**Pneumatic semi-rotary drive with a middle stop**

**Who and why**
- Builders of pick-and-place machines order it from our catalogue. It turns a gripper between two stations and, on command, stops at a third between them.
- They fit it themselves and set the angles on the machine.

**Performance**
- Swing 180°; each end adjustable by at least 5° outward and 15° inward.
- Middle stop near half swing, adjustable by ±8°, free of play, holding 8 N m.
- Nominal (theoretical) torque 25 N m at 6 bar; at least 20 N m left after friction.
- 15 kg centred on the upright axis, inertia 0.08 kg m², turning at 180° a second.
- Two million swings between overhauls.

**Supply and surroundings**
- Dry, filtered air at 6 bar, 10 bar at most; indoors, 5 to 50 °C.

**Size and mass**
- At most 550 mm long, with everything that moves out; 140 mm wide; 95 mm high above the mounting face.
- At most 12 kg.

**Must fit**
- Tool: four M8 on a 64 mm circle, each with a 12 H7 recess, and a 30 H7 centre recess.
- A clear way of 18 mm through the axis for tool hoses.
- Machine: two points 100 mm apart, axis midway; M8 from above or M10 from below, 15 H7 centring.
- Four M6 in the top, 100 × 84 mm, for guards.
- G1/8 air connections (ISO 228).
- Customers' 24 V proximity switches for size 8 T-slots, to report both ends and the middle stop.

**Service**
- Whatever wears at the ends of the swing is changed without losing the angle.

**Business**
- 400 a year; works cost below €700.
- We run a general machine shop with assembly and air testing. Suppliers offer castings, forgings, profiles, sheet work, gears, mouldings in plastic and rubber, heat treatment, coatings and standard parts.

The designer's answer:

**What the drive has to withstand**

The load itself asks little. At 180°/s it carries ½ × 0.08 × π² = 0.39 J, and reaching that speed in 0.1 s takes 2.5 N m. The rest of the torque is for the customer's work. Strength is set by 10 bar, where every air force is 1.67 times its value at 6 bar.

**Two racks on one pinion**

A vane drive would be compact, but it seals along corners, and an adjustable middle stop would have to enter its chamber. A piston with a rack seals on a round bore and can be stopped from its end.

One rack on the same pinion would need 1,429 N, so a 55 mm bore, and the next usual size is 63 mm. With 15 mm above and below for the bearings, and 13 mm for the flange and its gap, that is 106 mm high; 95 is allowed. Two racks on opposite sides of the pinion share the force.

The bore follows from the limits:
- At 32 mm, two pistons give 965 N, so the pitch radius must be 26 mm. The half stroke grows by 13 mm and counts six times in the length, so the drive is over 560 mm long, which is too much.
- At 50 mm, a radius of 10.6 mm is enough, but an 18 mm hose way doesn't fit through that pinion. A larger pinion would use more air than the torque needs.
- At 40 mm, each piston gives 754 N at 6 bar. With 28 teeth of module 1.25 the radius is 17.5 mm, and 2 × 754 × 0.0175 = 26.4 N m.

Each degree moves a rack 0.305 mm, so 180° takes 55 mm.

**Both end stops at one end**

The racks run in opposite directions, so each end of the swing brings one rack to the same end of the body. Both end stops go there, and the other end is free for the middle stop. Five blocks of one 120 × 70 mm section follow each other: connection cap, centre section, adapter plate, module barrel and end cover.

**Ending the swing without a knock**

A rubber pad could take 0.39 J, but it springs back and leaves the end soft. I use bought hydraulic absorbers. If the air pushes fully over the last 19.5 mm, it does 2 × 1,257 N × 0.0195 m = 49 J at 10 bar, so I ask for 60 J. The 8 mm rod stands in the working air, which holds it in with 50 N; the wiper adds about 10 N. The return spring must therefore give at least 70 N.

Each absorber screws into a steel sleeve, M30 × 1.5 outside, whose nose is the fixed stop. One turn shifts the end by 4.9°. The sleeve stays locked while the absorber is changed, so the angle is kept.

Customers turn the sleeves by hand to set the angles. With a nose slimmer than its thread, a sleeve unscrewed too far under air would lose its O-ring with five turns still engaged. So the nose is thicker than the thread, 30.9 mm, and the sleeve goes into the cap from within. Its shoulder meets a step in the cap 2.2 mm out, at 7°, while the O-ring is still in its bore.

**A middle stop that takes out the play**

A pin into the flange would fix one drilled angle. Instead, with the swing chambers vented, two plungers push both racks the same way. The pinion lets them move only in opposite ways, so they lock and the tooth play is taken up.

Two separate 40 mm pistons with 14 mm guide rods would give 1,323 N at 6 bar. One oval piston across the same width has 3,349 mm² and gives 2,010 N, about 1,700 N after friction. A polyurethane buffer in each plunger's stop screw takes about 500 N over 2 mm, which stores ½ × 500 × 0.002 = 0.5 J. The rest lays the piston flat on the adapter. A torque on the flange loads one plunger more, until the piston tips about its far end, 49 mm from the middle. Without friction that takes (2,010 × 49 − 500 × 19) / 79 = 1,126 N at this plunger, so the stop holds (1,126 − 500) × 0.0175 = 11 N m.

If one plunger takes the whole 1,700 N, the piston tries to yaw. The bushes are 88 mm apart, so 1,700 × 30 / 88 / 2 = 290 N falls on each. On a 14 × 18 mm bush that is 1.2 MPa, and 1.9 MPa at 10 bar, against about 7 MPa usual for acetal bushes.

**Shaft, teeth and bearings**

While the drive turns freely, the tooth forces on the two sides cancel. Held against an end stop, they add: 2 × 1,257 = 2,513 N on the bearings at 10 bar. The lower bearing, 30 × 42 × 7, takes 1.4 kN of it, about half its usual static rating. The upper one, 40 × 62 × 12, takes 1.1 kN and the 150 N of the load.

Tooth bending is 1,257 / (20 × 1.25 × 0.35) = 144 MPa. If the tool jams on the way to the middle stop, one mesh may carry a plunger's 2,850 N at 10 bar; the teeth then see 326 MPa and the lower bearing about 1.7 kN. Pinion and flange are one piece of tempered 42CrMo4; the racks are tempered 420 stainless. The teeth aren't hardened; before release the flank pressure must be worked out for two million swings, to show whether they need to be.

**How it is made for 400 a year**

In steel, the blocks' roughly 2 litres of metal would weigh over 15 kg, so they are aluminium. Milling the long bores from solid wastes metal and hours, and a die-casting tool is dear at 400 pieces a year. The cost aim decides for extruded 6063 for the two long blocks; the bores are then finished and anodised. The profile also brings the air ducts and switch slots of the centre section. Cap, adapter and cover have holes from several sides, and are milled from 6061 flat bar.

Round pieces are turned, and the oval piston is milled from stainless flat bar. The oval seal isn't a stock size, so it is moulded in nitrile. Round seals, bearings, magnets, standard screws and absorbers are bought.

**Air and signals**

Each of the two swing ports feeds one bore at the cap and, through a 4 mm duct, the other bore at the adapter. At 55 mm/s the air in that duct moves at 5.5 m/s. A third port in the cover feeds the oval piston. Magnets on the rear rack and in the oval piston work the switches. There are no cables or moving hoses in the drive.

**Assembly and service**

Each rack slides in with one head on; the other head is screwed on from the far end, so no seal crosses the pinion's opening. Two 4 mm fixture pins hold the racks at mid-stroke while the shaft is lowered into mesh. Lower bearing and circlip follow, then the cap with both sleeves already in it, then absorbers, adapter, barrel, stop unit and cover. Long keys reach the middle stop's screws through the hollow guide rods.

**Check against the brief**

- Swing and settings: met; 180°, ends +6°/−20° (+5°/−15° asked), middle ±10° (±8° asked).
- Nominal torque: met, 26.4 N m for 25. After friction: about 23 N m estimated for 20, to be tested.
- Middle stop: 11 N m, for the 8 needed, and freedom from play to be tested. The buffers' 0.5 J leaves little above 0.39 J, so customers must throttle the approach.
- 15 kg at 180°/s, two million swings: to be tested.
- 10 bar: to be tested under pressure; the absorber's supplier must confirm spring and energy.
- 5 to 50 °C: to be tested. The plunger bushes should keep 0.04 mm of play at 60 °C.
- Size: met. Length is 486 mm of 550 with the rods out, the end stops set outward and the return buffer pressed in; width 120 mm of 140, height 83 mm of 95.
- Mass: met by estimate; planned at 9.25 kg, while the pieces add up to about 10 kg; 12 are allowed.
- Interfaces: met in their sizes: M8 on 64 mm with 12 H7 and 30 H7 recesses, mounts 100 mm apart with 15 H7, M6 at 100 × 84 mm, G1/8 ports, and the hose way is 20 mm for 18; the switches' signals are to be tested.
- Wear at the swing's ends: met. Absorbers come out from outside, rod seals and piston buffers with the cap off, and the sleeves stay locked in the cap.
- Cost: not costed; all pieces and the assembly must be priced against €700 before release. The profiles, the shared section and the bought parts serve it.

Two hazards stay open. The guide rods come 35 mm out of the cover, and up to 37.5 mm at 10 bar, so the machine must leave that room and guard it. With the air off, nothing holds the flange. Buyers must be asked whether they can guard the rods and whether the flange needs a lock; their answers aren't in yet.

design.py (build123d, millimetres) builds the pieces and their assembly, and ends with product, the parts list, where each made piece names the folder of its shop programs. Its other words: bodies: what moves as one, the first standing still; joins: how the copies of a body hold; joints: a tree, each at 0 in the pose drawn; after: joints that move first; loose: taken away before the rest moves; stops: copies that meet at the end of a range; couples: gears, screws, belts and cables; followers: pushed along until they touch; order: each copy with the way it comes from, and how far; show: about six seconds of the product at work; stands: false if it is held, hung or bolted down; mounted: what a wall, door or bench holds; bends: pressed aside as the other moves; part_of: the larger machine; carries: the load of its use; yearly: how many are made in a year; spec: the ratings, loads, sizes and flows of such a product; drives: what moves each axis; tools: tool points with their payload. Part 1 of 2:

FILE: design.py
"""Twin-piston pneumatic semi-rotary drive: bore 40, swing 180 degrees, shock absorbers, flanged shaft, mid-position module.

X runs along the body, from the absorbers to the module; the shaft stands on Z; the ports face -Y.
The blocks are built about the centre line of the section, the round pieces along their own Z.
"""
import math

from build123d import *


# ---------------------------------------------------------------- the section, common to all five blocks
BODY_W, BODY_H = 120, 70
EDGE = 1.5  # chamfer along the four long edges
SEAM = 0.3  # chamfer round each joint face
LEAD = 0.5  # lead-in of seats and spigots
DRILL_POINT = 140
TAP_LEAD, TAP_MOUTH = 2.5, 0.2  # pitches that a tap runs on past the full thread, whose depth the sizes give; the countersink
BORE, BORE_Y = 40, 30
BORE_LEAD = (1, 1.75)  # 30 degrees, for the seals: a side, deep
BORES = [(-BORE_Y, 0), (BORE_Y, 0)]
SLOT_NECK, SLOT_LIP, SLOT_W, SLOT_DEPTH = 5.2, 2, 6.6, 6.5  # T-slot for size 8 proximity switches
MODULE_SLOT_Y = 10

TIE_D, TIE_PITCH, TIE_CLEAR, TIE_THREAD = 6, 1, 6.6, 13  # M6 screws hold the stack together
TIE_Y, TIE_MID_Y, TIE_Z = 36, 10, 28.5
NOTCH_W, NOTCH_DEPTH = 11, 7
CAP_TIES = [(y, s * TIE_Z) for s in (1, -1) for y in (-TIE_Y, s * TIE_MID_Y, TIE_Y)]
MODULE_TIES = [(-y, z) for y, z in CAP_TIES]
CAP_SCREW_L, MODULE_SCREW_L = 45, 120

DOWEL_D, DOWEL_L, DOWEL_SLIP, DOWEL_DEPTH = 4, 12, 4.05, 7
CAP_DOWELS = BARREL_DOWELS = [(53, 29), (-49, -29)]  # unequal, so that each block fits one way round only
ADAPTER_DOWELS = [(y, -z) for y, z in CAP_DOWELS]

# ---------------------------------------------------------------- air ways and their seals
PORT_D, PORT_PITCH, PORT_CORE, PORT_THREAD = 9.728, 0.907, 8.8, 8  # G1/8, ISO 228
PLUG_L, PLUG_KEY, PLUG_THREAD = 8, 5, 9  # DIN 906 R1/8 in the spare ports of the end face
DUCT_Z, CROSS_D = 20.5, 5.2
DUCT_Y, DUCT_D = 51, 4  # two ducts run along the profile
DUCTS = [(DUCT_Y, DUCT_Z), (DUCT_Y, -DUCT_Z)]
FEED_Z = 18.5  # from a cross duct into a chamber
BALL_D, BALL_SEAT, BALL_SEAT_DEPTH, BALL_SUNK = 5.556, 5.5, 4.2, 3.2  # 7/32 inch balls close the cross ducts
CORD, CORD_GROOVE, CORD_DEPTH = 2, 2.7, 1.5  # static O-rings
THIN_CORD, THIN_GROOVE, THIN_DEPTH = 1.5, 2, 1.15
FACE_RING, FACE_GROOVE_R = 44, 24.1  # O-ring round each bore, and the outer wall of its groove
DUCT_RING, DUCT_RECESS = 5, 8.2

# ---------------------------------------------------------------- rack and pinion
MODULE, TEETH, PRESSURE_ANGLE, BACKLASH = 1.25, 28, 20, 0.05
PITCH_R = MODULE * TEETH / 2
TIP_R, ROOT_R = PITCH_R + MODULE, PITCH_R - 1.25 * MODULE
SWING, END_MORE, END_LESS, MID_SHIFT = 180, 6, 20, 10  # degrees; each end and the mid-position can be set by so much
TRAVEL = math.radians(PITCH_R)  # mm of rack a degree
RACK_D, RACK_L, RACK_GAPS = 38, 99, 23
RACK_PITCH_X = BORE_Y - PITCH_R  # from the rack's axis to its pitch line
RACK_FLAT_X = RACK_PITCH_X + MODULE
SPIGOT_D, SPIGOT_L, SPIGOT_PLAY = 19, 8, 0.04  # centres the piston head
HEAD_SCREW_L, HEAD_THREAD = 16, 13  # M6
# Two pins of the assembly fixture pass through the underside into the racks. They hold both at mid-stroke, with their teeth square,
# while the heads are tightened and the pinion goes in; afterwards the holes vent the pinion's room
TIMING_HOLES = [(0, y) for y, _ in BORES]

HEAD_D, HEAD_L, HEAD_GAP = 39.6, 21.3, 0.2  # piston head
HEAD_SEAL = (30, BORE, 7)  # lip seal: inside, outside, high
HEAD_GROOVE_Z, HEAD_GROOVE_W = 3, 8
HEAD_POCKET_D, HEAD_POCKET_DEPTH = 11.5, 10.5
BUFFER = (12, 21, 5)  # acetal ring in each head's face: inside, seat, long
SHOE_D, SHOE_T = 20, 2.5  # hardened disc on the buffer, flush with the face: absorber rod and stop screw strike it
SHOE_PEG_L, SHOE_PEG_OVER = 3, 0.1  # its peg is knurled
SHOE_TAP, SHOE_PITCH = 3, 0.5  # an M3 screw jacks the shoe out; the hole also vents the room behind it
HEAD_PILOT_Z = HEAD_L + HEAD_GAP - SPIGOT_L
GUIDE_ID, GUIDE_OD, GUIDE_L, GUIDE_PLAY = 36, 39.92, 8, 0.05
GUIDE_SLIT = 2  # lets the acetal grow with heat
# Both ring magnets lie with their marked north face on the rack, so that a switch in a rear slot closes at one place only
MAGNET_ID, MAGNET_OD, MAGNET_L, MAGNET_ROOM = 20, 32, 2, 32.5
WASHER = (6.7, 8.25, 11, 1)  # bonded seal M6: lip, inside and outside of its ring, thick
PISTON_X = RACK_L / 2 + HEAD_GAP + HEAD_L  # a rack piston's end faces at mid-swing

# ---------------------------------------------------------------- flanged pinion shaft and its bearings
FLANGE_D, FLANGE_T, FLANGE_GAP, FLANGE_EDGE = 80, 12, 1, 0.8
FLANGE_Z = BODY_H / 2 + FLANGE_GAP
FLANGE_TOP = FLANGE_Z + FLANGE_T
FLANGE_CIRCLE, FLANGE_HOLES, FLANGE_TAP, FLANGE_PITCH = 64, 4, 8, 1.25
FLANGE_RECESS_D, FLANGE_RECESS_DEPTH = 12, 3  # H7, for centring sleeves
CENTRE_D, CENTRE_DEPTH, SHAFT_BORE = 30, 4, 20  # H7
UPPER_BEARING, UPPER_Z = (40, 62, 12), 22  # ISO 15 size 61908, and its underside
LOWER_BEARING, LOWER_Z = (30, 42, 7), -29.5  # ISO 15 size 61806
JOURNAL_OVER = 0.01  # k5
COLLAR_D, NECK_D, SHAFT_END = 46, 31.5, -34.5
TEETH_FOOT, TEETH_TOP = -13, 8  # the neck above the teeth lets the hob run out
SHAFT_SHIM, BORE_SHIM = (30.1, 35, 0.5), (38, 41.9, 0.5)  # picked for end float; they keep each circlip's lugs off the other ring
SHAFT_CLIP = dict(groove=28.6, slot=1.6, thick=1.5, lug=5, back=3.5, hole=2, gap=4.2)  # DIN 471, 30 x 1.5
BORE_CLIP = dict(groove=44.5, slot=1.85, thick=1.75, lug=5.9, back=4.1, hole=2.5, gap=7.1)  # DIN 472, 42 x 1.75
SHAFT_CLIP_TOP = LOWER_Z - SHAFT_SHIM[2]
BORE_CLIP_Z = LOWER_Z + LOWER_BEARING[2] + BORE_SHIM[2]

# ---------------------------------------------------------------- centre section
HOUSING_L = 202
BAND_W, BAND_DEPTH = 36, 0.4
FLUTES, FLUTE_PITCH, FLUTE_R, FLUTE_DEPTH = 9, 2, 1.1, 0.4
REAR_SLOT_Z = 12.5  # midway between the O-ring grooves of bore and duct, with over 1 of land to each
ENTRY_W, ENTRY_L = 7, 32  # slide-in switches go into the rear slots through a pocket in the middle
RELIEF_D, RELIEF_DEPTH = 54, 1  # clears the upper bearing's inner ring
MOUNT_X, MOUNT_D, MOUNT_HEAD_D, MOUNT_HEAD_DEPTH = 50, 8.5, 15, 16
MOUNT_TAP, MOUNT_PITCH, MOUNT_THREAD = 10, 1.5, 20  # from below
CENTRING = (12.4, 15, 6)  # centring sleeve: inside, outside, long
CENTRING_UNDER = 0.03  # f7, for the H7 recesses of the drive and of the machine
AXIS_Z = (BODY_H + CENTRING[2]) / 2  # the centring sleeves stand out below
TOP_HOLE_Y, TOP_THREAD = 42, 9
MOUNTS = [(-MOUNT_X, 0), (MOUNT_X, 0)]
TOP_HOLES = [(x, y) for x, _ in MOUNTS for y in (-TOP_HOLE_Y, TOP_HOLE_Y)]

# ---------------------------------------------------------------- connection cap and end stops
CAP_L, CAP_PORT_X = 40, 23  # from the outer face
CAP_FEEDS = [(-BORE_Y, FEED_Z), (BORE_Y, -FEED_Z)]
CAP_END_PORTS = [(0, DUCT_Z), (0, -DUCT_Z)]
FINE = 1.5  # pitch of sleeve and absorber
SLEEVE_D, SLEEVE_L = 30, 59.5
CAP_THREAD, NOSE_LEAD = 16.3, 0.5  # the step behind the thread catches the sleeve's shoulder 2.2 out; it is set 1.8 out and 6.1 in at most
NOSE_BORE, NOSE_D, NOSE_L = 31, 30.9, 24  # thicker than the thread: the sleeve goes in from within, and cannot be unscrewed outward
SLEEVE_RELIEF_D, SLEEVE_RELIEF_W = 27.7, 3
NOSE_RING, NOSE_GROOVE_D, NOSE_GROOVE_Z = 27, 27.8, 9.5
NOSE_RELIEF_D, NOSE_RELIEF_DEPTH = SHOE_D + 1, 0.5  # the nose stops the piston head itself, outside its shoe
ROD_OUT, ROD_CLEAR, ABSORBER_Z = 19.5, 8.5, 18  # from the sleeve's nose; the piston meets the sleeve before the absorber bottoms
# The wiper goes into the nose heel first, and the air presses it on the sleeve's own web. The absorber's bare rod slides
# out of it, so an absorber is backed off or changed from outside while the sleeve stays locked
WIPER, WIPER_LEAD = (8, 14, 4), (0.5, 0.9)  # its pocket's lead-in: a side, deep
WIPER_WASHER, WIPER_MOUTH = (8.4, 16, 1.6), 16.1  # ISO 7089 M8
WIPER_WASHER_ROOM = 0.2  # the circlip seats over the thickest washer of that standard
WIPER_CLIP, WIPER_CLIP_Z = dict(groove=16.8, slot=1.1, thick=1, lug=3.8, back=2, hole=1.7, gap=4.2), 2.5  # DIN 472, 16 x 1
SLEEVE_CORE, SLEEVE_THREAD = 23.5, 26
ABSORBER_D, ABSORBER_L, ABSORBER_PLAIN, ABSORBER_TAIL, ABSORBER_RUN_OUT = 25, 114.5, 23, 16, 6
ABSORBER_KEY, ABSORBER_STROKE = 8, 20
ABSORBER_ROD_D, ABSORBER_PISTON_D, ABSORBER_PISTON_L, ABSORBER_GLAND = 8, 20, 8, 18
SLEEVE_NUT_AF, SLEEVE_NUT_L, SLEEVE_NUT_TURN = 36, 9, 42
ABSORBER_NUT_AF, ABSORBER_NUT_L, ABSORBER_NUT_TURN = 32, 8, 19

# ---------------------------------------------------------------- mid-position module
ADAPTER_L, ADAPTER_DUCT_X = 32, 9
ADAPTER_FEEDS = [(-y, z) for y, z in CAP_FEEDS]  # each port reaches the other bore at this end
VENT_X, VENT_Z, VENT_MOUTH, VENT_MOUTH_DEPTH, VENT_D = 26, 13.5, 7, 1.5, 4
VENT_Y = -41
BARREL_L = 64
COVER_L, COVER_PORT_X, COVER_PORT_Z = 19, 10, 18
COVER_SPIGOT_L, COVER_SPIGOT_D, COVER_FEED = 8, 39.9, (-15, 16.5)  # clear of the rods' nuts and cones while the return buffer gives
MID_STROKE = 35  # a stop buffer clears a rack at 96 degrees with its stop screw 10 degrees out
OVAL_D, OVAL_T = 39, 16  # the oval piston; the rods carry it 0.5 clear of the barrel
OVAL_GROOVE_D, OVAL_GROOVE_W, OVAL_GROOVE_Z = 32, 5.4, 2
OVAL_SEAL_H, OVAL_HEEL_H, OVAL_HEEL_PLAY = 5, 2, 0.25  # its lip seal
OVAL_LIP, OVAL_LIP_PRESS, OVAL_VALLEY = 0.8, 0.5, 1  # thickness of a lip, how far it stands out when free, and the floor between both
TRIGGER_D, TRIGGER_L, TRIGGER_POCKET, TRIGGER_Z = 8, 6, 8.1, 13.5  # magnetised along the stroke: 5 mT at the switch
TRIGGERS = [(s * MODULE_SLOT_Y, s * TRIGGER_Z) for s in (1, -1)]  # one lies under the slot, whichever way up the piston is
PLUNGER_D, SEAT_D, TAIL_D, ROD_PLAY, SEAT_PLAY = 20, 16, 14, 0.04, 0.05
KEY_WAY, TAIL_BLEND = 7.2, 2  # the guide rod widens to its thread in a cone
TAIL_KEY, TAIL_KEY_DEPTH = 8, 10  # a key in the rod's end holds it while its nut is turned
SEAT_L, SEAT_RING, SEAT_GROOVE_D, SEAT_GROOVE_Z, SEAT_RELIEF_D = 7, 13.5, 13.7, 3, 14.4
ROD_NUT_AF, ROD_NUT_L, ROD_PITCH, RELIEF_W = 24, 8, 1, 2  # ISO 4035 M16 x 1
NUT_ROOM, NUT_SUNK = 33, 7  # in the oval piston, wide enough for a socket
STOP_BORE, STOP_D, STOP_BODY, STOP_L, STOP_OUT = 16, 15.8, 24, 43, 4  # stop screw
STOP_TAP, STOP_RELIEF_D, STOP_TAP_DEPTH, STOP_KEY, STOP_KEY_DEPTH = 12, 10.4, 51, 5, 6
LOCK_L, LOCK_KEY = 8, 6  # hollow screw that jams the stop screw; the stop screw's key passes through it
STOP_RING, STOP_GROOVE_D, STOP_GROOVE_Z = 12.5, 12.8, 16
# A polyurethane buffer in each stop screw meets the rack first and gives 2 mm, with 500 N and 0.5 J, before steel touches steel.
# A third, in the cover, ends the way back
STOP_BUFFER_D, STOP_BUFFER_L, CUSHION = 10, 15, 2
BUFFER_FOOT_D, BUFFER_FOOT_L, BUFFER_ROOM = 9.6, 4, 11.5  # its foot is gripped, and the rest has room to bulge
PLUNGER_BUSH, PLUNGER_SEAL = (PLUNGER_D, 30, 18), (PLUNGER_D, 28, 5)
TAIL_BUSH, TAIL_SEAL = (TAIL_D, 25, 18), (TAIL_D, 22, 5)  # 1.2 MPa with the whole force on one plunger
BUSH_OVER, BUSH_WIDER = 0.08, 0.2  # the bore closes 0.09 in its seat, and 0.11 more at 60 C
BARB, BARB_L, BARB_LAND, BARB_ROOM = 0.3, 2, 0.5, 0.1  # snaps into a groove at the foot of the seat
SEAL_ROOM, ROD_ROOM = 1, 0.5
ROD_LEAD = (0.7, 2)  # 20 degrees, for the seals' lips: a side, long

# ---------------------------------------------------------------- places along the stack
CAP_X = -HOUSING_L / 2 - CAP_L
ADAPTER_X = HOUSING_L / 2
BARREL_X = ADAPTER_X + ADAPTER_L
COVER_X = BARREL_X + BARREL_L
STOP_X = -PISTON_X - TRAVEL * SWING / 2  # noses of the stop sleeves
WIPER_WASHER_Z = WIPER_CLIP_Z + WIPER_CLIP["slot"] + WIPER_WASHER_ROOM
WIPER_POCKET_Z = WIPER_WASHER_Z + WIPER_WASHER[2]
WIPER_FLOOR_Z = WIPER_POCKET_Z + WIPER[2] + SEAL_ROOM
# The stop unit stands as it is left at mid-swing with the air off: its buffers just touch both racks. Under air its piston lies flat
# on the adapter, so it cannot yaw in its bushes, and in that state both stop screws are set to touch their racks
OVAL_X = BARREL_X + CUSHION
STOP_SCREW_X = PISTON_X + CUSHION
PLUNGER_X = STOP_SCREW_X + STOP_OUT
MID_BACK = CUSHION - MID_STROKE  # the stop unit drawn right back
RETURN_CUSHION = BARREL_L - COVER_SPIGOT_L - MID_STROKE - OVAL_T
PLUNGER_FRONT = OVAL_X - PLUNGER_X
PLUNGER_THREAD_END = PLUNGER_FRONT + OVAL_T
PLUNGER_L = PLUNGER_FRONT + BARREL_L + COVER_L  # right forward, the guide rods end flush with the cover

UP = (Align.CENTER, Align.CENTER, Align.MIN)
DOWN = (Align.CENTER, Align.CENTER, Align.MAX)


# ================================================================ features that recur
def on_end(x, way, spots):
    """Places (y, z) on the face across the body at x, which looks along way."""
    return Locations(*[Plane((x, y, z), x_dir=(0, 1, 0), z_dir=(way, 0, 0)) for y, z in spots])


def on_side(way, spots):
    """Places (x, z) on the front (-1) or the rear (1) side."""
    return Locations(*[Plane((x, way * BODY_W / 2, z), x_dir=(1, 0, 0), z_dir=(0, way, 0)) for x, z in spots])


def on_level(z, way, spots=((0, 0),)):
    """Places (x, y) on the level face at z, which looks along way."""
    return Locations(*[Plane((x, y, z), x_dir=(1, 0, 0), z_dir=(0, 0, way)) for x, y in spots])


def hole(d, depth, lead=0, lead_depth=None):
    """A hole into the face, with a chamfer at its mouth."""
    Cylinder(d / 2, depth, align=DOWN, mode=Mode.SUBTRACT)
    if lead:
        Cone(d / 2, d / 2 + lead, lead_depth or lead, align=DOWN, mode=Mode.SUBTRACT)


def drilled(d, depth):
    """A blind hole that ends in the drill's point."""
    hole(d, depth)
    with Locations((0, 0, -depth)):
        Cone(0, d / 2, d / 2 / math.tan(math.radians(DRILL_POINT / 2)), align=DOWN, mode=Mode.SUBTRACT)


def tap_depth(pitch, full):
    """Where the tap's tip stops, to leave full thread so deep."""
    return full + TAP_LEAD * pitch


def core_depth(pitch, full):
    """How deep a blind thread is drilled."""
    return tap_depth(pitch, full) + 3 * pitch


def tapped(d, pitch, full, core=None):
    hole(d, tap_depth(pitch, full), TAP_MOUTH)
    hole(core or d - pitch, core_depth(pitch, full))


def dowel_hole(d):
    hole(d, DOWEL_DEPTH + 1, SEAM)


def turned(*corners, mode=Mode.ADD):
    """Revolves a half section, given by its corners (diameter, z), about Z."""
    with BuildSketch(Plane.XZ) as half:
        with BuildLine():
            Polyline(*[(d / 2, z) for d, z in corners], close=True)
        make_face()
    revolve(half.sketch, Axis.Z, mode=mode)


def groove(root, outside, z, width):
    turned((root, z), (outside + 1, z), (outside + 1, z + width), (root, z + width), mode=Mode.SUBTRACT)


def hex_socket(plane, key, depth):
    with BuildSketch(plane) as socket:
        RegularPolygon(key / 2, 6, major_radius=False)
    extrude(socket.sketch, amount=-depth, mode=Mode.SUBTRACT)


def oval(plane, d):
    """The outline round both bores, d high."""
    with BuildSketch(plane) as outline:
        SlotCenterToCenter(2 * BORE_Y, d)
    return outline.sketch


def round_the_oval(section):
    """Leads a section, drawn on the YZ plane about the centre of an end, once round the oval."""
    with BuildPart() as part:
        straight = extrude(section, amount=BORE_Y, both=True)
        end = revolve(Pos(BORE_Y, 0, 0) * section, Axis((BORE_Y, 0, 0), (0, 0, -1)), 180)
        mirror(straight, Plane.XZ)
        mirror(end, Plane.YZ)
    return part.part


def t_slot(at, turn):
    """Section of a sensor slot with its mouth at (y, z); unturned it opens upward."""
    with BuildSketch() as slot:
        with Locations(Location(at, turn)):
            Rectangle(SLOT_NECK, SLOT_DEPTH, align=(Align.CENTER, Align.MAX))
            with Locations((0, -SLOT_LIP)):
                Rectangle(SLOT_W, SLOT_DEPTH - SLOT_LIP, align=(Align.CENTER, Align.MAX))
    return slot.sketch


def plain_section():
    with BuildSketch() as section:
        Rectangle(BODY_W, BODY_H)
        chamfer(section.vertices(), EDGE)
    return section.sketch


def block(start, length):
    """A length of the plain section, with the edges of both joint faces broken."""
    with BuildPart() as part:
        extrude(Plane.YZ.offset(start) * plain_section(), amount=length)
        ends = part.faces().sort_by(Axis.X)
        chamfer(ends[0].edges() + ends[-1].edges(), SEAM)
    return part.part


def module_slot(length):
    extrude(Plane.YZ * t_slot((MODULE_SLOT_Y, BODY_H / 2), 0), amount=length, dir=(1, 0, 0), mode=Mode.SUBTRACT)


def screw_notches(x, way, ties):
    """Counterbores for the screw heads, open to the top or the bottom."""
    with BuildSketch(Plane.YZ.offset(x)) as notches:
        with Locations(*[(y, z + math.copysign(NOTCH_W / 2, z)) for y, z in ties]):
            SlotCenterToCenter(NOTCH_W, NOTCH_W, rotation=90)
    extrude(notches.sketch, amount=NOTCH_DEPTH, dir=(-way, 0, 0), mode=Mode.SUBTRACT)


def air_face(x, way, feeds, reach, dowels):
    """The face toward the centre section: O-ring grooves, and holes that reach the cross ducts."""
    with BuildSketch(Plane.YZ.offset(x)) as grooves:
        with Locations(*BORES):
            Circle(FACE_GROOVE_R)
            Circle(FACE_GROOVE_R - CORD_GROOVE, mode=Mode.SUBTRACT)
    extrude(grooves.sketch, amount=CORD_DEPTH, dir=(-way, 0, 0), mode=Mode.SUBTRACT)
    with on_end(x, way, DUCTS):
        hole(DUCT_RECESS, THIN_DEPTH)
    with on_end(x, way, DUCTS + feeds):
        drilled(DUCT_D, reach + DUCT_D / 2)
    with on_end(x, way, dowels):
        dowel_hole(DOWEL_SLIP)


def barbed_seat(d, depth, lead):
    """The seat of an acetal ring, with the groove for its barb at the foot."""
    hole(d, depth, lead)
    with Locations((0, 0, BARB_L + BARB_ROOM - depth)):
        hole(d + 2 * (BARB + BARB_ROOM), BARB_L + BARB_ROOM)


def gland(bush, seal, length):
    """A rod's way through a block: the bush's seat, the seal's pocket behind it, then a clear hole."""
    barbed_seat(bush[1], bush[2], LEAD)
    hole(seal[1], bush[2] + seal[2] + SEAL_ROOM)
    hole(seal[0] + ROD_ROOM, length)


def stop_buffer_pocket(proud):
    """Holds a polyurethane buffer, which stands so far proud of the face."""
    hole(BUFFER_FOOT_D, STOP_BUFFER_L - proud)
    hole(BUFFER_ROOM, STOP_BUFFER_L - proud - BUFFER_FOOT_L, SEAM)


# ================================================================ the five blocks
def housing_profile(bore=BORE):
    """The extruded section of the centre section."""
    with BuildSketch() as profile:
        add(plain_section())
        with Locations((0, BODY_H / 2)):
            Rectangle(BAND_W, 2 * BAND_DEPTH, mode=Mode.SUBTRACT)
        with Locations((-BODY_W / 2 - FLUTE_R + FLUTE_DEPTH, 0)):
            with GridLocations(0, FLUTE_PITCH, 1, FLUTES):
                Circle(FLUTE_R, mode=Mode.SUBTRACT)
        for z in (-REAR_SLOT_Z, REAR_SLOT_Z):
            add(t_slot((BODY_W / 2, z), -90), mode=Mode.SUBTRACT)
        with Locations(*BORES):
            Circle(bore / 2, mode=Mode.SUBTRACT)
        with Locations(*DUCTS):
            Circle(DUCT_D / 2, mode=Mode.SUBTRACT)
    return profile.sketch


def make_centre_section():
    top = BODY_H / 2 - BAND_DEPTH
    with BuildPart() as part:
        extrude(Plane.YZ * housing_profile(), amount=HOUSING_L / 2, both=True)
        add(block(-HOUSING_L / 2, HOUSING_L), mode=Mode.INTERSECT)
        for way, ties, dowels in ((-1, CAP_TIES, CAP_DOWELS), (1, MODULE_TIES, ADAPTER_DOWELS)):
            with on_end(way * HOUSING_L / 2, way, BORES):
                hole(BORE, BORE_LEAD[1], *BORE_LEAD)
            with on_end(way * HOUSING_L / 2, way, ties):
                tapped(TIE_D, TIE_PITCH, TIE_THREAD)
            with on_end(way * HOUSING_L / 2, way, dowels):
                dowel_hole(DOWEL_D)
        with on_level(BODY_H / 2, 1):  # both bearing seats, J7, are open to the top
            hole(UPPER_BEARING[1], BODY_H / 2 - UPPER_Z, LEAD)
            hole(RELIEF_D, BODY_H / 2 - UPPER_Z + RELIEF_DEPTH)
        with on_level(-BODY_H / 2, -1):
            hole(LOWER_BEARING[1], BODY_H, LEAD)
        with Locations((0, 0, BORE_CLIP_Z)):
            Cylinder(BORE_CLIP["groove"] / 2, BORE_CLIP["slot"], align=UP, mode=Mode.SUBTRACT)
        with on_level(top, 1, MOUNTS):
            hole(MOUNT_HEAD_D, MOUNT_HEAD_DEPTH)
            hole(MOUNT_D, BODY_H)
        with on_level(-BODY_H / 2, -1, MOUNTS):
            hole(CENTRING[1], CENTRING[2] / 2, SEAM)
            hole(MOUNT_TAP, tap_depth(MOUNT_PITCH, MOUNT_THREAD))
        with on_level(-BODY_H / 2, -1, TIMING_HOLES):
            hole(DOWEL_D, BODY_H / 2, SEAM)
        with on_level(BODY_H / 2, 1, TOP_HOLES):
            tapped(TIE_D, TIE_PITCH, TOP_THREAD)
        with BuildSketch(Plane.XZ.offset(-BODY_W / 2)):
            with Locations((0, -REAR_SLOT_Z), (0, REAR_SLOT_Z)):
                SlotCenterToCenter(ENTRY_L, ENTRY_W)
        extrude(amount=SLOT_DEPTH, mode=Mode.SUBTRACT)
    return part.part


def make_connection_cap():
    ducts = [(CAP_PORT_X, z) for _, z in DUCTS]
    with BuildPart() as part:
        add(block(0, CAP_L))
        with on_end(CAP_L, 1, BORES):
            hole(NOSE_BORE, CAP_L - CAP_THREAD, NOSE_LEAD, NOSE_LEAD / math.tan(math.radians(30)))
        with on_end(0, -1, BORES):
            hole(SLEEVE_D, CAP_L, TAP_MOUTH)
        with on_end(0, -1, CAP_TIES):
            hole(TIE_CLEAR, CAP_L)
        screw_notches(0, -1, CAP_TIES)
        air_face(CAP_L, 1, CAP_FEEDS, CAP_L - CAP_PORT_X, CAP_DOWELS)
        with on_side(-1, ducts):
            tapped(PORT_D, PORT_PITCH, PORT_THREAD, PORT_CORE)
            hole(CROSS_D, BODY_W)
        with on_side(1, ducts):
            hole(BALL_SEAT, BALL_SEAT_DEPTH)
        with on_end(0, -1, CAP_END_PORTS):
            tapped(PORT_D, PORT_PITCH, PLUG_THREAD, PORT_CORE)
            hole(DUCT_D, CAP_PORT_X)
    return part.part


def make_adapter_plate():
    ducts = [(ADAPTER_DUCT_X, z) for _, z in DUCTS]
    with BuildPart() as part:
        add(block(0, ADAPTER_L))
        module_slot(ADAPTER_L)
        with on_end(0, -1, BORES):
            gland(PLUNGER_BUSH, PLUNGER_SEAL, ADAPTER_L)
        with on_end(ADAPTER_L, 1, BORES):
            hole(PLUNGER_D + ROD_ROOM, LEAD, LEAD)
        with on_end(0, -1, MODULE_TIES):
            hole(TIE_CLEAR, ADAPTER_L)
        air_face(0, -1, ADAPTER_FEEDS, ADAPTER_DUCT_X, ADAPTER_DOWELS)
        with on_end(ADAPTER_L, 1, BARREL_DOWELS):
            dowel_hole(DOWEL_D)
        for way in (-1, 1):
            with on_side(way, ducts):
                hole(CROSS_D, BODY_W)
                hole(BALL_SEAT, BALL_SEAT_DEPTH)
        with on_side(-1, [(VENT_X, VENT_Z), (VENT_X, -VENT_Z)]):  # the room before the oval piston breathes here
            hole(VENT_MOUTH, VENT_MOUTH_DEPTH)
            with Locations((0, 0, -VENT_MOUTH_DEPTH)):
                hole(VENT_D, BODY_W / 2 + VENT_Y - VENT_MOUTH_DEPTH, (VENT_MOUTH - VENT_D) / 2, (VENT_MOUTH - VENT_D) / 2 / math.tan(math.radians(DRILL_POINT / 2)))
        with on_end(ADAPTER_L, 1, [(VENT_Y, VENT_Z), (VENT_Y, -VENT_Z)]):
            drilled(VENT_D, ADAPTER_L - VENT_X + VENT_D / 2)
    return part.part


def barrel_profile(bore=BORE):
    """The extruded section of the module's barrel."""
    with BuildSketch() as profile:
        add(plain_section())
        add(t_slot((MODULE_SLOT_Y, BODY_H / 2), 0), mode=Mode.SUBTRACT)
        SlotCenterToCenter(2 * BORE_Y, bore, mode=Mode.SUBTRACT)
        with Locations(*MODULE_TIES):
            Circle(TIE_CLEAR / 2, mode=Mode.SUBTRACT)
    return profile.sketch


def make_module_barrel():
    with BuildPart() as part:
        extrude(Plane.YZ * barrel_profile(), amount=BARREL_L)
        add(block(0, BARREL_L), mode=Mode.INTERSECT)
        loft([oval(Plane.YZ.offset(BARREL_L - BORE_LEAD[1]), BORE), oval(Plane.YZ.offset(BARREL_L), BORE + 2 * BORE_LEAD[0])], ruled=True, mode=Mode.SUBTRACT)
        with on_end(0, -1, BARREL_DOWELS):
            dowel_hole(DOWEL_SLIP)
    return part.part


def make_end_cover():
    with BuildPart() as part:
        add(block(0, COVER_L))
        module_slot(COVER_L)
        extrude(oval(Plane.YZ, COVER_SPIGOT_D), amount=-COVER_SPIGOT_L)
        chamfer(part.faces().sort_by(Axis.X)[0].edges(), LEAD)
        with BuildSketch(Plane.YZ):
            SlotCenterToCenter(2 * BORE_Y, 2 * FACE_GROOVE_R)
            SlotCenterToCenter(2 * BORE_Y, 2 * (FACE_GROOVE_R - CORD_GROOVE), mode=Mode.SUBTRACT)
        extrude(amount=CORD_DEPTH, mode=Mode.SUBTRACT)
        with on_end(-COVER_SPIGOT_L, -1, BORES):
            gland(TAIL_BUSH, TAIL_SEAL, COVER_SPIGOT_L + COVER_L)
        with on_end(-COVER_SPIGOT_L, -1, [(0, 0)]):
            stop_buffer_pocket(RETURN_CUSHION)
        with on_end(COVER_L, 1, MODULE_TIES):
            hole(TIE_CLEAR, COVER_L)
        screw_notches(COVER_L, 1, MODULE_TIES)
        with on_side(-1, [(COVER_PORT_X, COVER_PORT_Z)]):
            tapped(PORT_D, PORT_PITCH, PORT_THREAD, PORT_CORE)
            hole(CROSS_D, BODY_W / 2 + COVER_FEED[0] + DUCT_D / 2)
        with on_end(-COVER_SPIGOT_L, -1, [COVER_FEED]):
            drilled(DUCT_D, COVER_SPIGOT_L + COVER_PORT_X + DUCT_D / 2)
    return part.part


# ================================================================ the drive
def tooth_gaps():
    """The involute gaps of the pinion; a tooth points along X."""
    base = PITCH_R * math.cos(math.radians(PRESSURE_ANGLE))

    def involute(r):
        angle = math.acos(min(base / r, 1))
        return math.tan(angle) - angle

    def flank(r, side):
        half = (math.pi * MODULE + 2 * BACKLASH) / (4 * PITCH_R) - involute(PITCH_R) + involute(r)
        return r * math.cos(half), side * r * math.sin(half)

    radii = [base + (TIP_R + LEAD - base) * k / 5 for k in range(6)]
    with BuildSketch() as gap:
        with BuildLine():
            for side in (1, -1):
                Spline(*[flank(r, side) for r in radii])
            Polyline(flank(base, 1), flank(ROOT_R, 1), flank(ROOT_R, -1), flank(base, -1))
            Line(flank(radii[-1], 1), flank(radii[-1], -1))
        make_face()
    with BuildSketch() as gaps:
        with PolarLocations(0, TEETH, start_angle=180 / TEETH):
            add(gap.sketch)
    return gaps.sketch


def make_pinion_shaft():
    upper, lower, collar_z = UPPER_BEARING[0] + JOURNAL_OVER, LOWER_BEARING[0] + JOURNAL_OVER, UPPER_Z + UPPER_BEARING[2]
    with BuildPart() as part:
        turned((0, SHAFT_END), (lower - 2 * LEAD, SHAFT_END), (lower, SHAFT_END + LEAD), (lower, TEETH_FOOT),
               (2 * PITCH_R, TEETH_FOOT), (2 * TIP_R, TEETH_FOOT + MODULE), (2 * TIP_R, TEETH_TOP),
               (NECK_D, TEETH_TOP), (NECK_D, UPPER_Z - LEAD), (upper - 2 * LEAD, UPPER_Z - LEAD), (upper, UPPER_Z),
               (upper, collar_z), (COLLAR_D, collar_z), (COLLAR_D, FLANGE_Z), (0, FLANGE_Z))
        with Locations((0, 0, FLANGE_Z)):
            Cylinder(FLANGE_D / 2, FLANGE_T, align=UP)
        chamfer([e for e in part.edges().filter_by(GeomType.CIRCLE) if e.radius > COLLAR_D / 2 + 1], FLANGE_EDGE)
        groove(SHAFT_CLIP["groove"], lower, SHAFT_CLIP_TOP - SHAFT_CLIP["slot"], SHAFT_CLIP["slot"])
        extrude(Pos(0, 0, TEETH_FOOT) * tooth_gaps(), amount=TEETH_TOP - TEETH_FOOT, dir=(0, 0, 1), mode=Mode.SUBTRACT)
        with on_level(SHAFT_END, -1):
            hole(SHAFT_BORE, FLANGE_TOP - SHAFT_END, LEAD)
        with on_level(FLANGE_TOP, 1):
            hole(CENTRE_D, CENTRE_DEPTH, LEAD)
            with PolarLocations(FLANGE_CIRCLE / 2, FLANGE_HOLES):
                hole(FLANGE_RECESS_D, FLANGE_RECESS_DEPTH, SEAM)
                hole(FLANGE_TAP, FLANGE_T)
    return part.part


def make_rack():
    end, spigot = RACK_L / 2 + SPIGOT_L, SPIGOT_D - SPIGOT_PLAY
    root, slope = RACK_PITCH_X - 1.25 * MODULE, math.tan(math.radians(PRESSURE_ANGLE))
    half = (math.pi * MODULE / 2 + BACKLASH) / 2
    with BuildPart() as part:
        turned((0, 0), (RACK_D, 0), (RACK_D, RACK_L / 2 - LEAD), (RACK_D - 2 * LEAD, RACK_L / 2), (spigot, RACK_L / 2),
               (spigot, end - LEAD), (spigot - 2 * LEAD, end), (0, end))
        with on_level(end, 1):
            tapped(TIE_D, TIE_PITCH, HEAD_THREAD)
        mirror(about=Plane.XY)
        with Locations((RACK_FLAT_X, 0, 0)):
            Box(RACK_D, RACK_D, RACK_L, align=(Align.MIN, Align.CENTER, Align.CENTER), mode=Mode.SUBTRACT)
        with BuildSketch(Plane.XZ):
            with GridLocations(0, math.pi * MODULE, 1, RACK_GAPS):
                Polygon((root, 1.25 * MODULE * slope - half), (RACK_FLAT_X, -half - MODULE * slope),
                        (RACK_FLAT_X, half + MODULE * slope), (root, half - 1.25 * MODULE * slope), align=None)
        extrude(amount=RACK_D / 2, both=True, mode=Mode.SUBTRACT)
        with Locations(Plane.XZ.offset(RACK_D / 2)):  # for the timing pin, in line with the middle gap
            dowel_hole(DOWEL_D)
    return part.part


def make_piston_head():
    step, step_z = GUIDE_ID - GUIDE_PLAY, HEAD_L - GUIDE_L
    with BuildPart() as part:
        turned((0, 0), (HEAD_D - 2 * LEAD, 0), (HEAD_D, LEAD), (HEAD_D, step_z), (step, step_z),
               (step, HEAD_L - SEAM), (step - 2 * SEAM, HEAD_L), (0, HEAD_L))
        groove(HEAD_SEAL[0], HEAD_D, HEAD_GROOVE_Z, HEAD_GROOVE_W)
        with on_level(0, -1):
            barbed_seat(BUFFER[1], SHOE_T + BUFFER[2], SEAM)
            hole(HEAD_POCKET_D, HEAD_POCKET_DEPTH)
            hole(TIE_CLEAR, HEAD_L)
        with on_level(HEAD_L, 1):
            hole(MAGNET_ROOM, MAGNET_L)
        with on_level(HEAD_L - MAGNET_L, 1):
            hole(SPIGOT_D, HEAD_L - MAGNET_L - HEAD_PILOT_Z, LEAD)
    return part.part


def ring(inside, outside, length, lead=0):
    """A plain ring that stands on z = 0, with all four edges chamfered."""
    with BuildPart() as part:
        Cylinder(outside / 2, length, align=UP)
        Hole(inside / 2)
        if lead:
            chamfer(part.edges().filter_by(GeomType.CIRCLE), lead)
    return part.part


def make_guide_ring():
    with BuildPart() as part:
        add(ring(GUIDE_ID, GUIDE_OD, GUIDE_L, SEAM))
        Box(GUIDE_OD, GUIDE_SLIT, GUIDE_L, align=(Align.MIN, Align.CENTER, Align.MIN), mode=Mode.SUBTRACT)
    return part.part


def make_centring_sleeve():
    inside, outside, length = CENTRING
    return ring(inside, outside - CENTRING_UNDER, length, SEAM)


# ================================================================ the end stops
def make_stop_sleeve():
    with BuildPart() as part:
        turned((0, 0), (NOSE_D - 2 * LEAD, 0), (NOSE_D, LEAD), (NOSE_D, NOSE_L), (SLEEVE_D, NOSE_L),
               (SLEEVE_D, SLEEVE_L - 1), (SLEEVE_D - 2, SLEEVE_L), (0, SLEEVE_L))
        groove(NOSE_GROOVE_D, NOSE_D, NOSE_GROOVE_Z, CORD_GROOVE)
        groove(SLEEVE_RELIEF_D, SLEEVE_D, NOSE_L, SLEEVE_RELIEF_W)
        with on_level(0, -1):
            hole(NOSE_RELIEF_D, NOSE_RELIEF_DEPTH)
            hole(ROD_CLEAR, SLEEVE_L)
        with on_level(NOSE_RELIEF_DEPTH, -1):
            hole(WIPER_MOUTH, WIPER_POCKET_Z - NOSE_RELIEF_DEPTH, SEAM)
        with on_level(WIPER_CLIP_Z, -1):
            hole(WIPER_CLIP["groove"], WIPER_CLIP["slot"])
        with on_level(WIPER_POCKET_Z, -1):
            hole(WIPER[1], WIPER_FLOOR_Z - WIPER_POCKET_Z, *WIPER_LEAD)
        with on_level(SLEEVE_L, 1):
            hole(ABSORBER_D, SLEEVE_THREAD)
            hole(SLEEVE_CORE, SLEEVE_L - ABSORBER_Z)
    return part.part


def hex_nut(d, across_flats, length):
    """A nut with its corners turned off at 30 degrees."""
    corners = across_flats / math.cos(math.radians(30))
    drop = (corners - across_flats) / 2 * math.tan(math.radians(30))
    with BuildPart() as part:
        with BuildSketch():
            RegularPolygon(across_flats / 2, 6, major_radius=False)
        extrude(amount=length)
        for z, way in ((0, 1), (length, -1)):
            turned((across_flats, z), (2 * corners - across_flats, z), (2 * corners - across_flats, z + 2 * way * drop), mode=Mode.SUBTRACT)
        Hole(d / 2)
    return part.part


def make_sleeve_nut():
    return hex_nut(SLEEVE_D, SLEEVE_NUT_AF, SLEEVE_NUT_L)


def make_absorber_nut():
    return hex_nut(ABSORBER_D, ABSORBER_NUT_AF, ABSORBER_NUT_L)


def make_buffer():
    return barbed_ring(*BUFFER)


def make_buffer_shoe():
    """Spreads each blow over the buffer; its face lies on z = 0, and its peg keeps the buffer's barb in the groove."""
    peg, end = BUFFER[0] + SHOE_PEG_OVER, SHOE_T + SHOE_PEG_L
    with BuildPart() as part:
        turned((0, 0), (SHOE_D - 2 * SEAM, 0), (SHOE_D, SEAM), (SHOE_D, SHOE_T), (peg, SHOE_T), (peg, end - SEAM), (peg - 2 * SEAM, end), (0, end))
        with on_level(0, -1):
            hole(SHOE_TAP, end, TAP_MOUTH)
    return part.part


# ================================================================ the stop unit
def make_module_piston():
    with BuildPart() as part:
        extrude(oval(Plane.XY, OVAL_D), amount=OVAL_T)
        chamfer(part.edges().group_by(Axis.Z)[0] + part.edges().group_by(Axis.Z)[-1], LEAD)
        with BuildSketch(Plane.XY.offset(OVAL_GROOVE_Z)):
            SlotCenterToCenter(2 * BORE_Y, BORE)
            SlotCenterToCenter(2 * BORE_Y, OVAL_GROOVE_D, mode=Mode.SUBTRACT)
        extrude(amount=OVAL_GROOVE_W, mode=Mode.SUBTRACT)
        with on_level(0, -1, BORES):
            hole(SEAT_D, OVAL_T, LEAD)
        with on_level(OVAL_T, 1, BORES):
            hole(NUT_ROOM, NUT_SUNK)
        with on_level(OVAL_T, 1, TRIGGERS):
            hole(TRIGGER_POCKET, TRIGGER_L)
    return part.part


def oval_seal_section(lips=True):
    """A U-cup with its heel on z = 0, drawn free; without lips, the hollow between them is filled."""
    middle, half = (BORE + OVAL_GROOVE_D) / 4, (BORE - OVAL_GROOVE_D) / 4
    heel, tip = half - OVAL_HEEL_PLAY, half + OVAL_LIP_PRESS
    side = [(heel, 0), (heel, OVAL_HEEL_H), (tip, OVAL_SEAL_H), *([(tip - OVAL_LIP, OVAL_SEAL_H), (OVAL_VALLEY / 2, OVAL_HEEL_H)] if lips else [])]
    with BuildSketch(Plane.YZ) as section:
        Polygon(*[(middle + u, z) for u, z in side], *[(middle - u, z) for u, z in reversed(side)], align=None)
    return section.sketch


def make_module_piston_seal():
    return round_the_oval(oval_seal_section())


def make_plunger():
    front, seat, tail = PLUNGER_D - ROD_PLAY, SEAT_D - SEAT_PLAY, TAIL_D - ROD_PLAY
    seat_end = PLUNGER_FRONT + SEAT_L
    with BuildPart() as part:
        turned((0, 0), (front - 2 * ROD_LEAD[0], 0), (front, ROD_LEAD[1]), (front, PLUNGER_FRONT), (seat, PLUNGER_FRONT), (seat, seat_end),
               (SEAT_D, seat_end), (SEAT_D, PLUNGER_THREAD_END), (tail, PLUNGER_THREAD_END + TAIL_BLEND),
               (tail, PLUNGER_L - ROD_LEAD[1]), (tail - 2 * ROD_LEAD[0], PLUNGER_L), (0, PLUNGER_L))
        groove(SEAT_GROOVE_D, SEAT_D, PLUNGER_FRONT + SEAT_GROOVE_Z, THIN_GROOVE)
        groove(SEAT_RELIEF_D, SEAT_D, seat_end, RELIEF_W)
        with on_level(0, -1):
            hole(STOP_BORE, STOP_BODY, LEAD, 1)
            tapped(STOP_TAP, ROD_PITCH, STOP_TAP_DEPTH)
            hole(KEY_WAY, PLUNGER_L)  # long hexagon keys reach lock screw and stop screw through here
        hex_socket(Plane.XY.offset(PLUNGER_L), TAIL_KEY, TAIL_KEY_DEPTH)
        with on_level(PLUNGER_L, 1):
            hole(TAIL_KEY, TAIL_KEY_DEPTH + 2)  # room for the broach's chips
    return part.part


def make_stop_screw():
    with BuildPart() as part:
        turned((0, 0), (STOP_D - 2 * SEAM, 0), (STOP_D, SEAM), (STOP_D, STOP_BODY - LEAD), (STOP_D - 2 * LEAD, STOP_BODY),
               (STOP_TAP, STOP_BODY), (STOP_TAP, STOP_L - ROD_PITCH), (STOP_TAP - 2 * ROD_PITCH, STOP_L), (0, STOP_L))
        groove(STOP_GROOVE_D, STOP_D, STOP_GROOVE_Z, CORD_GROOVE)
        groove(STOP_RELIEF_D, STOP_TAP, STOP_BODY, RELIEF_W)
        hex_socket(Plane.XY.offset(STOP_L), STOP_KEY, STOP_KEY_DEPTH)
        with on_level(STOP_L, 1):
            hole(STOP_KEY, STOP_KEY_DEPTH + 2)  # room for the broach's chips
        with on_level(0, -1):
            stop_buffer_pocket(CUSHION)
    return part.part


def make_lock_screw():
    with BuildPart() as part:
        Cylinder(STOP_TAP / 2, LOCK_L, align=UP)
        chamfer(part.edges().filter_by(GeomType.CIRCLE), ROD_PITCH)
        hex_socket(Plane.XY.offset(LOCK_L), LOCK_KEY, LOCK_L)
    return part.part


def barbed_ring(inside, seat, length):
    """Goes into its seat with the barb first."""
    outside, barb = seat + BUSH_OVER, seat + 2 * BARB
    with BuildPart() as part:
        turned((inside + 2 * SEAM, 0), (outside - 2 * SEAM, 0), (outside, SEAM), (outside, length - BARB_L), (barb, length - BARB_L),
               (barb, length - BARB_L + BARB_LAND), (seat - 2 * BARB, length), (inside + 2 * LEAD, length), (inside, length - LEAD), (inside, SEAM))
    return part.part


def make_plunger_bush():
    return barbed_ring(PLUNGER_D + BUSH_WIDER, *PLUNGER_BUSH[1:])


def make_tail_bush():
    return barbed_ring(TAIL_D + BUSH_WIDER, *TAIL_BUSH[1:])


# ================================================================ bought parts
def make_absorber_body():
    # The thread is drawn at its major diameter, and the oil's ways and the return spring are left out
    tail_z = ABSORBER_L - ABSORBER_TAIL
    with BuildPart() as part:
        turned((0, 0), (ABSORBER_PLAIN - 2 * LEAD, 0), (ABSORBER_PLAIN, LEAD), (ABSORBER_PLAIN, ABSORBER_GLAND), (ABSORBER_D, ABSORBER_GLAND + 1),
               (ABSORBER_D, tail_z - ABSORBER_RUN_OUT), (ABSORBER_PLAIN, tail_z), (ABSORBER_PLAIN, ABSORBER_L), (0, ABSORBER_L))
        fillet(part.edges().sort_by(Axis.Z)[-1], 1.5)
        hex_socket(Plane.XY.offset(ABSORBER_L), ABSORBER_KEY, ABSORBER_KEY)
        with on_level(0, -1):
            hole(ABSORBER_ROD_D + 0.05, ABSORBER_GLAND)
        with on_level(ABSORBER_GLAND, -1):
            hole(ABSORBER_PISTON_D + 0.05, ABSORBER_PISTON_L + ABSORBER_STROKE + 1)
    return part.part


def make_absorber_rod():
    """Drawn out, from the front face of its body."""
    tip = -ROD_OUT - ABSORBER_Z
    with BuildPart() as part:
        turned((0, tip), (ABSORBER_ROD_D - 2 * LEAD, tip), (ABSORBER_ROD_D, tip + 1), (ABSORBER_ROD_D, ABSORBER_GLAND), (0, ABSORBER_GLAND))
        with Locations((0, 0, ABSORBER_GLAND)):
            Cylinder(ABSORBER_PISTON_D / 2, ABSORBER_PISTON_L, align=UP)
    return part.part


def ball_track(size):
    """A bearing's pitch diameter and the diameter of its balls."""
    return (size[0] + size[1]) / 2, 0.28 * (size[1] - size[0])

def bearing_ring(size, outer):
    """A ring of a deep groove ball bearing; the outer one carries the two seals."""
    (pitch, ball), width = ball_track(size), size[2]
    with BuildPart() as part:
        add(ring(pitch + 0.6 * ball, size[1], width, 0.3) if outer else ring(size[0], pitch - 0.6 * ball, width, 0.3))
        with Locations((0, 0, width / 2)):
            Torus(pitch / 2, 0.52 * ball, mode=Mode.SUBTRACT)
        if outer:
            with Locations((0, 0, 0.4), (0, 0, width - 1)):
                add(ring(pitch - 0.6 * ball + 0.2, pitch + ball, 0.6))
    return part.part


def bearing_balls(size):
    pitch, ball = ball_track(size)
    with BuildPart() as part:
        with Locations((0, 0, size[2] / 2 - 0.2 * ball)):
            add(ring(pitch - 0.35 * ball, pitch + 0.35 * ball, 0.4 * ball))  # the cage
        with Locations((0, 0, size[2] / 2)):
            with PolarLocations(pitch / 2, round(2 * pitch / ball)):
                Sphere(ball / 2)
    return part.part


def circlip(inner, outer, lug_r, off_centre, thick, hole, gap, **_):
    """A ring that thins toward its two lugs, whose plier holes lie on the radius lug_r."""
    across = gap / 2 + hole
    lugs = [(side * across, -math.sqrt(lug_r**2 - across**2)) for side in (-1, 1)]
    with BuildPart() as part:
        with BuildSketch():
            with Locations((0, max(off_centre, 0))):
                Circle(outer)
            with Locations((0, min(off_centre, 0))):
                Circle(inner, mode=Mode.SUBTRACT)
            with Locations(*lugs):
                Circle(0.95 * hole)
                Circle(hole / 2, mode=Mode.SUBTRACT)
            Rectangle(gap, 2 * outer, align=(Align.CENTER, Align.MAX), mode=Mode.SUBTRACT)
        extrude(amount=thick)
    return part.part


def make_shaft_circlip():
    r, back = SHAFT_CLIP["groove"] / 2, SHAFT_CLIP["back"]
    return circlip(r, r + 0.8 * back, r + SHAFT_CLIP["lug"] - SHAFT_CLIP["hole"], 0.2 * back, **SHAFT_CLIP)


def bore_circlip(clip):
    r, back = clip["groove"] / 2, clip["back"]
    return circlip(r - 0.8 * back, r, r - clip["lug"] + clip["hole"], -0.2 * back, **clip)


def make_bore_circlip():
    return bore_circlip(BORE_CLIP)


def make_wiper_circlip():
    return bore_circlip(WIPER_CLIP)


def make_wiper_washer():
    return ring(*WIPER_WASHER)


def make_stop_buffer():
    with BuildPart() as part:
        Cylinder(STOP_BUFFER_D / 2, STOP_BUFFER_L, align=UP)
        chamfer(part.edges().filter_by(GeomType.CIRCLE), LEAD)
    return part.part


def lip_seal(inside, outside, high):
    """A U-cup with its heel on z = 0; the lips open to +z and are drawn free, so they press on rod and bore."""
    w = outside - inside
    press = 0.14 * w
    with BuildPart() as part:
        turned((inside + 0.06 * w, 0), (outside - 0.06 * w, 0), (outside - 0.06 * w, 0.4 * high), (outside + press, 0.82 * high),
               (outside - 0.12 * w, high), (outside - 0.3 * w, high), (inside + w / 2, 0.5 * high), (inside + 0.3 * w, high),
               (inside + 0.12 * w, high), (inside - press, 0.82 * high), (inside + 0.06 * w, 0.4 * high))
    return part.part


def o_ring(bore, cord):
    with BuildPart() as part:
        Torus((bore + cord) / 2, cord / 2)
    return part.part


def oval_ring(middle, cord):
    """An O-ring as it lies in an oval groove; middle is the height of its centre line."""
    with BuildSketch(Plane.YZ) as section:
        with Locations((middle / 2, 0)):
            Circle(cord / 2)
    return round_the_oval(section.sketch)


def socket_screw(length):
    """ISO 4762 M6."""
    with BuildPart() as part:
        turned((0, -length), (4.8, -length), (TIE_D, 0.6 - length), (TIE_D, 0), (10, 0), (10, 5.4), (9, 6), (0, 6))
        hex_socket(Plane.XY.offset(6), 5, 3.3)
    return part.part


def make_cap_screw():
    return socket_screw(CAP_SCREW_L)


def make_module_screw():
    return socket_screw(MODULE_SCREW_L)


def make_head_screw():
    """ISO 7380 M6."""
    with BuildPart() as part:
        turned((0, -HEAD_SCREW_L), (4.8, -HEAD_SCREW_L), (TIE_D, 0.6 - HEAD_SCREW_L), (TIE_D, 0), (10.5, 0), (10.5, 0.5), (9.5, 1.3), (4.8, 3.3), (0, 3.3))
        hex_socket(Plane.XY.offset(3.3), 4, 2.1)
    return part.part


def make_rod_nut():
    return hex_nut(SEAT_D, ROD_NUT_AF, ROD_NUT_L)


def make_shaft_shim():
    return ring(*SHAFT_SHIM)


def make_bore_shim():
    return ring(*BORE_SHIM)


def make_ring_magnet():
    return ring(MAGNET_ID, MAGNET_OD, MAGNET_L)


def make_bonded_seal_ring():
    return ring(*WASHER[1:])


def make_dowel():
    with BuildPart() as part:
        Cylinder(DOWEL_D / 2, DOWEL_L, align=UP)
        chamfer(part.edges().filter_by(GeomType.CIRCLE), 0.4)
    return part.part


def make_port_plug():
    with BuildPart() as part:
        Cylinder(PORT_D / 2, PLUG_L, align=DOWN)
        chamfer(part.edges().filter_by(GeomType.CIRCLE), LEAD)
        hex_socket(Plane.XY, PLUG_KEY, PLUG_L / 2)
    return part.part


def make_duct_ball():
    with BuildPart() as part:
        Sphere(BALL_D / 2)
    return part.part


def make_trigger_magnet():
    with BuildPart() as part:
        Cylinder(TRIGGER_D / 2, TRIGGER_L, align=UP)
        chamfer(part.edges().filter_by(GeomType.CIRCLE), 0.15)
    return part.part


def make_bonded_seal_lip():
    lip, web, _, thick = WASHER
    with BuildPart() as part:
        turned((lip, thick / 2), (lip + 0.5, -0.15), (web, 0), (web, thick), (lip + 0.5, thick + 0.15))
    return part.part


# ================================================================ assembly
def at(x=0, z=0, y=0):
    """A place measured from the centre line of the section."""
    return Pos(x, y, AXIS_Z + z)


def along(x, y, z=0, way=1, turn=0):
    """A place for a round piece whose own Z lies along the body."""
    return Plane((x, y, AXIS_Z + z), x_dir=(0, 1, 0), z_dir=(way, 0, 0)).location * Rot(0, 0, turn)


SIDES = (-BORE_Y, BORE_Y)  # front, rear
HEADS = [along(-way * PISTON_X, y, way=way) for y in SIDES for way in (1, -1)]  # 1 and 3 face the cap
SLEEVES = [along(STOP_X, y, way=-1) for y in SIDES]
PLUNGERS = [along(PLUNGER_X, y) for y in SIDES]
STOP_SCREWS = [along(STOP_SCREW_X, y) for y in SIDES]
AIR_FACES = ((-HOUSING_L / 2, -1), (HOUSING_L / 2, 1))
DOWEL_FACES = ((-HOUSING_L / 2, -1, CAP_DOWELS), (HOUSING_L / 2, 1, ADAPTER_DOWELS), (BARREL_X, 1, BARREL_DOWELS))
BALL_Y = BODY_W / 2 - BALL_SUNK
BALL_ROWS = ((CAP_X + CAP_PORT_X, BALL_Y), (ADAPTER_X + ADAPTER_DUCT_X, -BALL_Y), (ADAPTER_X + ADAPTER_DUCT_X, BALL_Y))
FLIP = Rot(180, 0, 0)

if __name__ == "__main__":
    rack, head, guide_ring, piston_seal = make_rack(), make_piston_head(), make_guide_ring(), lip_seal(*HEAD_SEAL)
    head_screw, washer, washer_lip, magnet = make_head_screw(), make_bonded_seal_ring(), make_bonded_seal_lip(), make_ring_magnet()
    sleeve, sleeve_ring, wiper, buffer = make_stop_sleeve(), o_ring(NOSE_RING, CORD), lip_seal(*WIPER), make_buffer()
    absorber, absorber_rod, sleeve_nut, absorber_nut = make_absorber_body(), make_absorber_rod(), make_sleeve_nut(), make_absorber_nut()
    plunger, stop_screw, rod_nut = make_plunger(), make_stop_screw(), make_rod_nut()
    seat_ring, stop_ring, face_ring, duct_ring = o_ring(SEAT_RING, THIN_CORD), o_ring(STOP_RING, CORD), o_ring(FACE_RING, CORD), o_ring(DUCT_RING, THIN_CORD)
    plunger_bush, plunger_seal, tail_bush, tail_seal = make_plunger_bush(), lip_seal(*PLUNGER_SEAL), make_tail_bush(), lip_seal(*TAIL_SEAL)
    short_screw, long_screw, dowel, ball, plug = make_cap_screw(), make_module_screw(), make_dowel(), make_duct_ball(), make_port_plug()
    centring_sleeve, shoe, lock_screw = make_centring_sleeve(), make_buffer_shoe(), make_lock_screw()
    wiper_washer, wiper_clip, stop_buffer, trigger = make_wiper_washer(), make_wiper_circlip(), make_stop_buffer(), make_trigger_magnet()
    assembly = Compound(children=[
        at() * make_centre_section(),  # Centre section-1
        at(CAP_X) * make_connection_cap(),  # Connection cap-1
        at(ADAPTER_X) * make_adapter_plate(),  # Adapter plate-1
        at(BARREL_X) * make_module_barrel(),  # Module barrel-1
        at(COVER_X) * make_end_cover(),  # End cover-1
        *[along(CAP_X + NOTCH_DEPTH, y, z, -1) * short_screw for y, z in CAP_TIES],  # Cap screw
        *[along(COVER_X + COVER_L - NOTCH_DEPTH, y, z) * long_screw for y, z in MODULE_TIES],  # Module screw
        *[along(x - way * DOWEL_DEPTH, y, z, way) * dowel for x, way, spots in DOWEL_FACES for y, z in spots],  # Dowel
        *[along(x + way * CORD_DEPTH / 2, y) * face_ring for x, way in AIR_FACES for y in SIDES],  # Bore O-ring
        *[along(x + way * THIN_DEPTH / 2, y, z) * duct_ring for x, way in AIR_FACES for y, z in DUCTS],  # Duct O-ring
        *[at(x, z, y) * ball for x, y in BALL_ROWS for _, z in DUCTS],  # Duct ball
        *[along(CAP_X, y, z, -1) * plug for y, z in CAP_END_PORTS],  # Port plug
        *[at(x, -(BODY_H + CENTRING[2]) / 2) * centring_sleeve for x, _ in MOUNTS],  # Centring sleeve
        at() * make_pinion_shaft(),  # Pinion shaft-1
        at(z=UPPER_Z) * bearing_ring(UPPER_BEARING, True),  # Upper bearing outer ring-1
        at(z=UPPER_Z) * bearing_balls(UPPER_BEARING),  # Upper bearing balls-1
        at(z=UPPER_Z) * bearing_ring(UPPER_BEARING, False),  # Upper bearing inner ring-1
        at(z=LOWER_Z) * bearing_ring(LOWER_BEARING, True),  # Lower bearing outer ring-1
        at(z=LOWER_Z) * bearing_balls(LOWER_BEARING),  # Lower bearing balls-1
        at(z=LOWER_Z) * bearing_ring(LOWER_BEARING, False),  # Lower bearing inner ring-1
        at(z=BORE_CLIP_Z) * make_bore_circlip(),  # Bore circlip-1
        at(z=BORE_CLIP_Z - BORE_SHIM[2]) * make_bore_shim(),  # Bore shim-1
        at(z=SHAFT_CLIP_TOP) * make_shaft_shim(),  # Shaft shim-1
        at(z=SHAFT_CLIP_TOP - SHAFT_CLIP["thick"]) * make_shaft_circlip(),  # Shaft circlip-1
        along(0, -BORE_Y) * rack,  # Rack-1
        along(0, BORE_Y, way=-1, turn=180) * rack,  # Rack-2
        *[place * head for place in HEADS],  # Piston head
        *[place * Pos(0, 0, HEAD_GROOVE_Z + HEAD_GROOVE_W) * FLIP * piston_seal for place in HEADS],  # Piston seal
        *[place * Pos(0, 0, HEAD_L - GUIDE_L) * guide_ring for place in HEADS],  # Guide ring
        *[place * Pos(0, 0, HEAD_POCKET_DEPTH) * FLIP * washer for place in HEADS],  # Bonded seal ring
        *[place * Pos(0, 0, HEAD_POCKET_DEPTH) * FLIP * washer_lip for place in HEADS],  # Bonded seal lip
        *[place * Pos(0, 0, HEAD_POCKET_DEPTH - WASHER[3]) * FLIP * head_screw for place in HEADS],  # Head screw
        *[place * Pos(0, 0, SHOE_T) * buffer for place in HEADS],  # Buffer
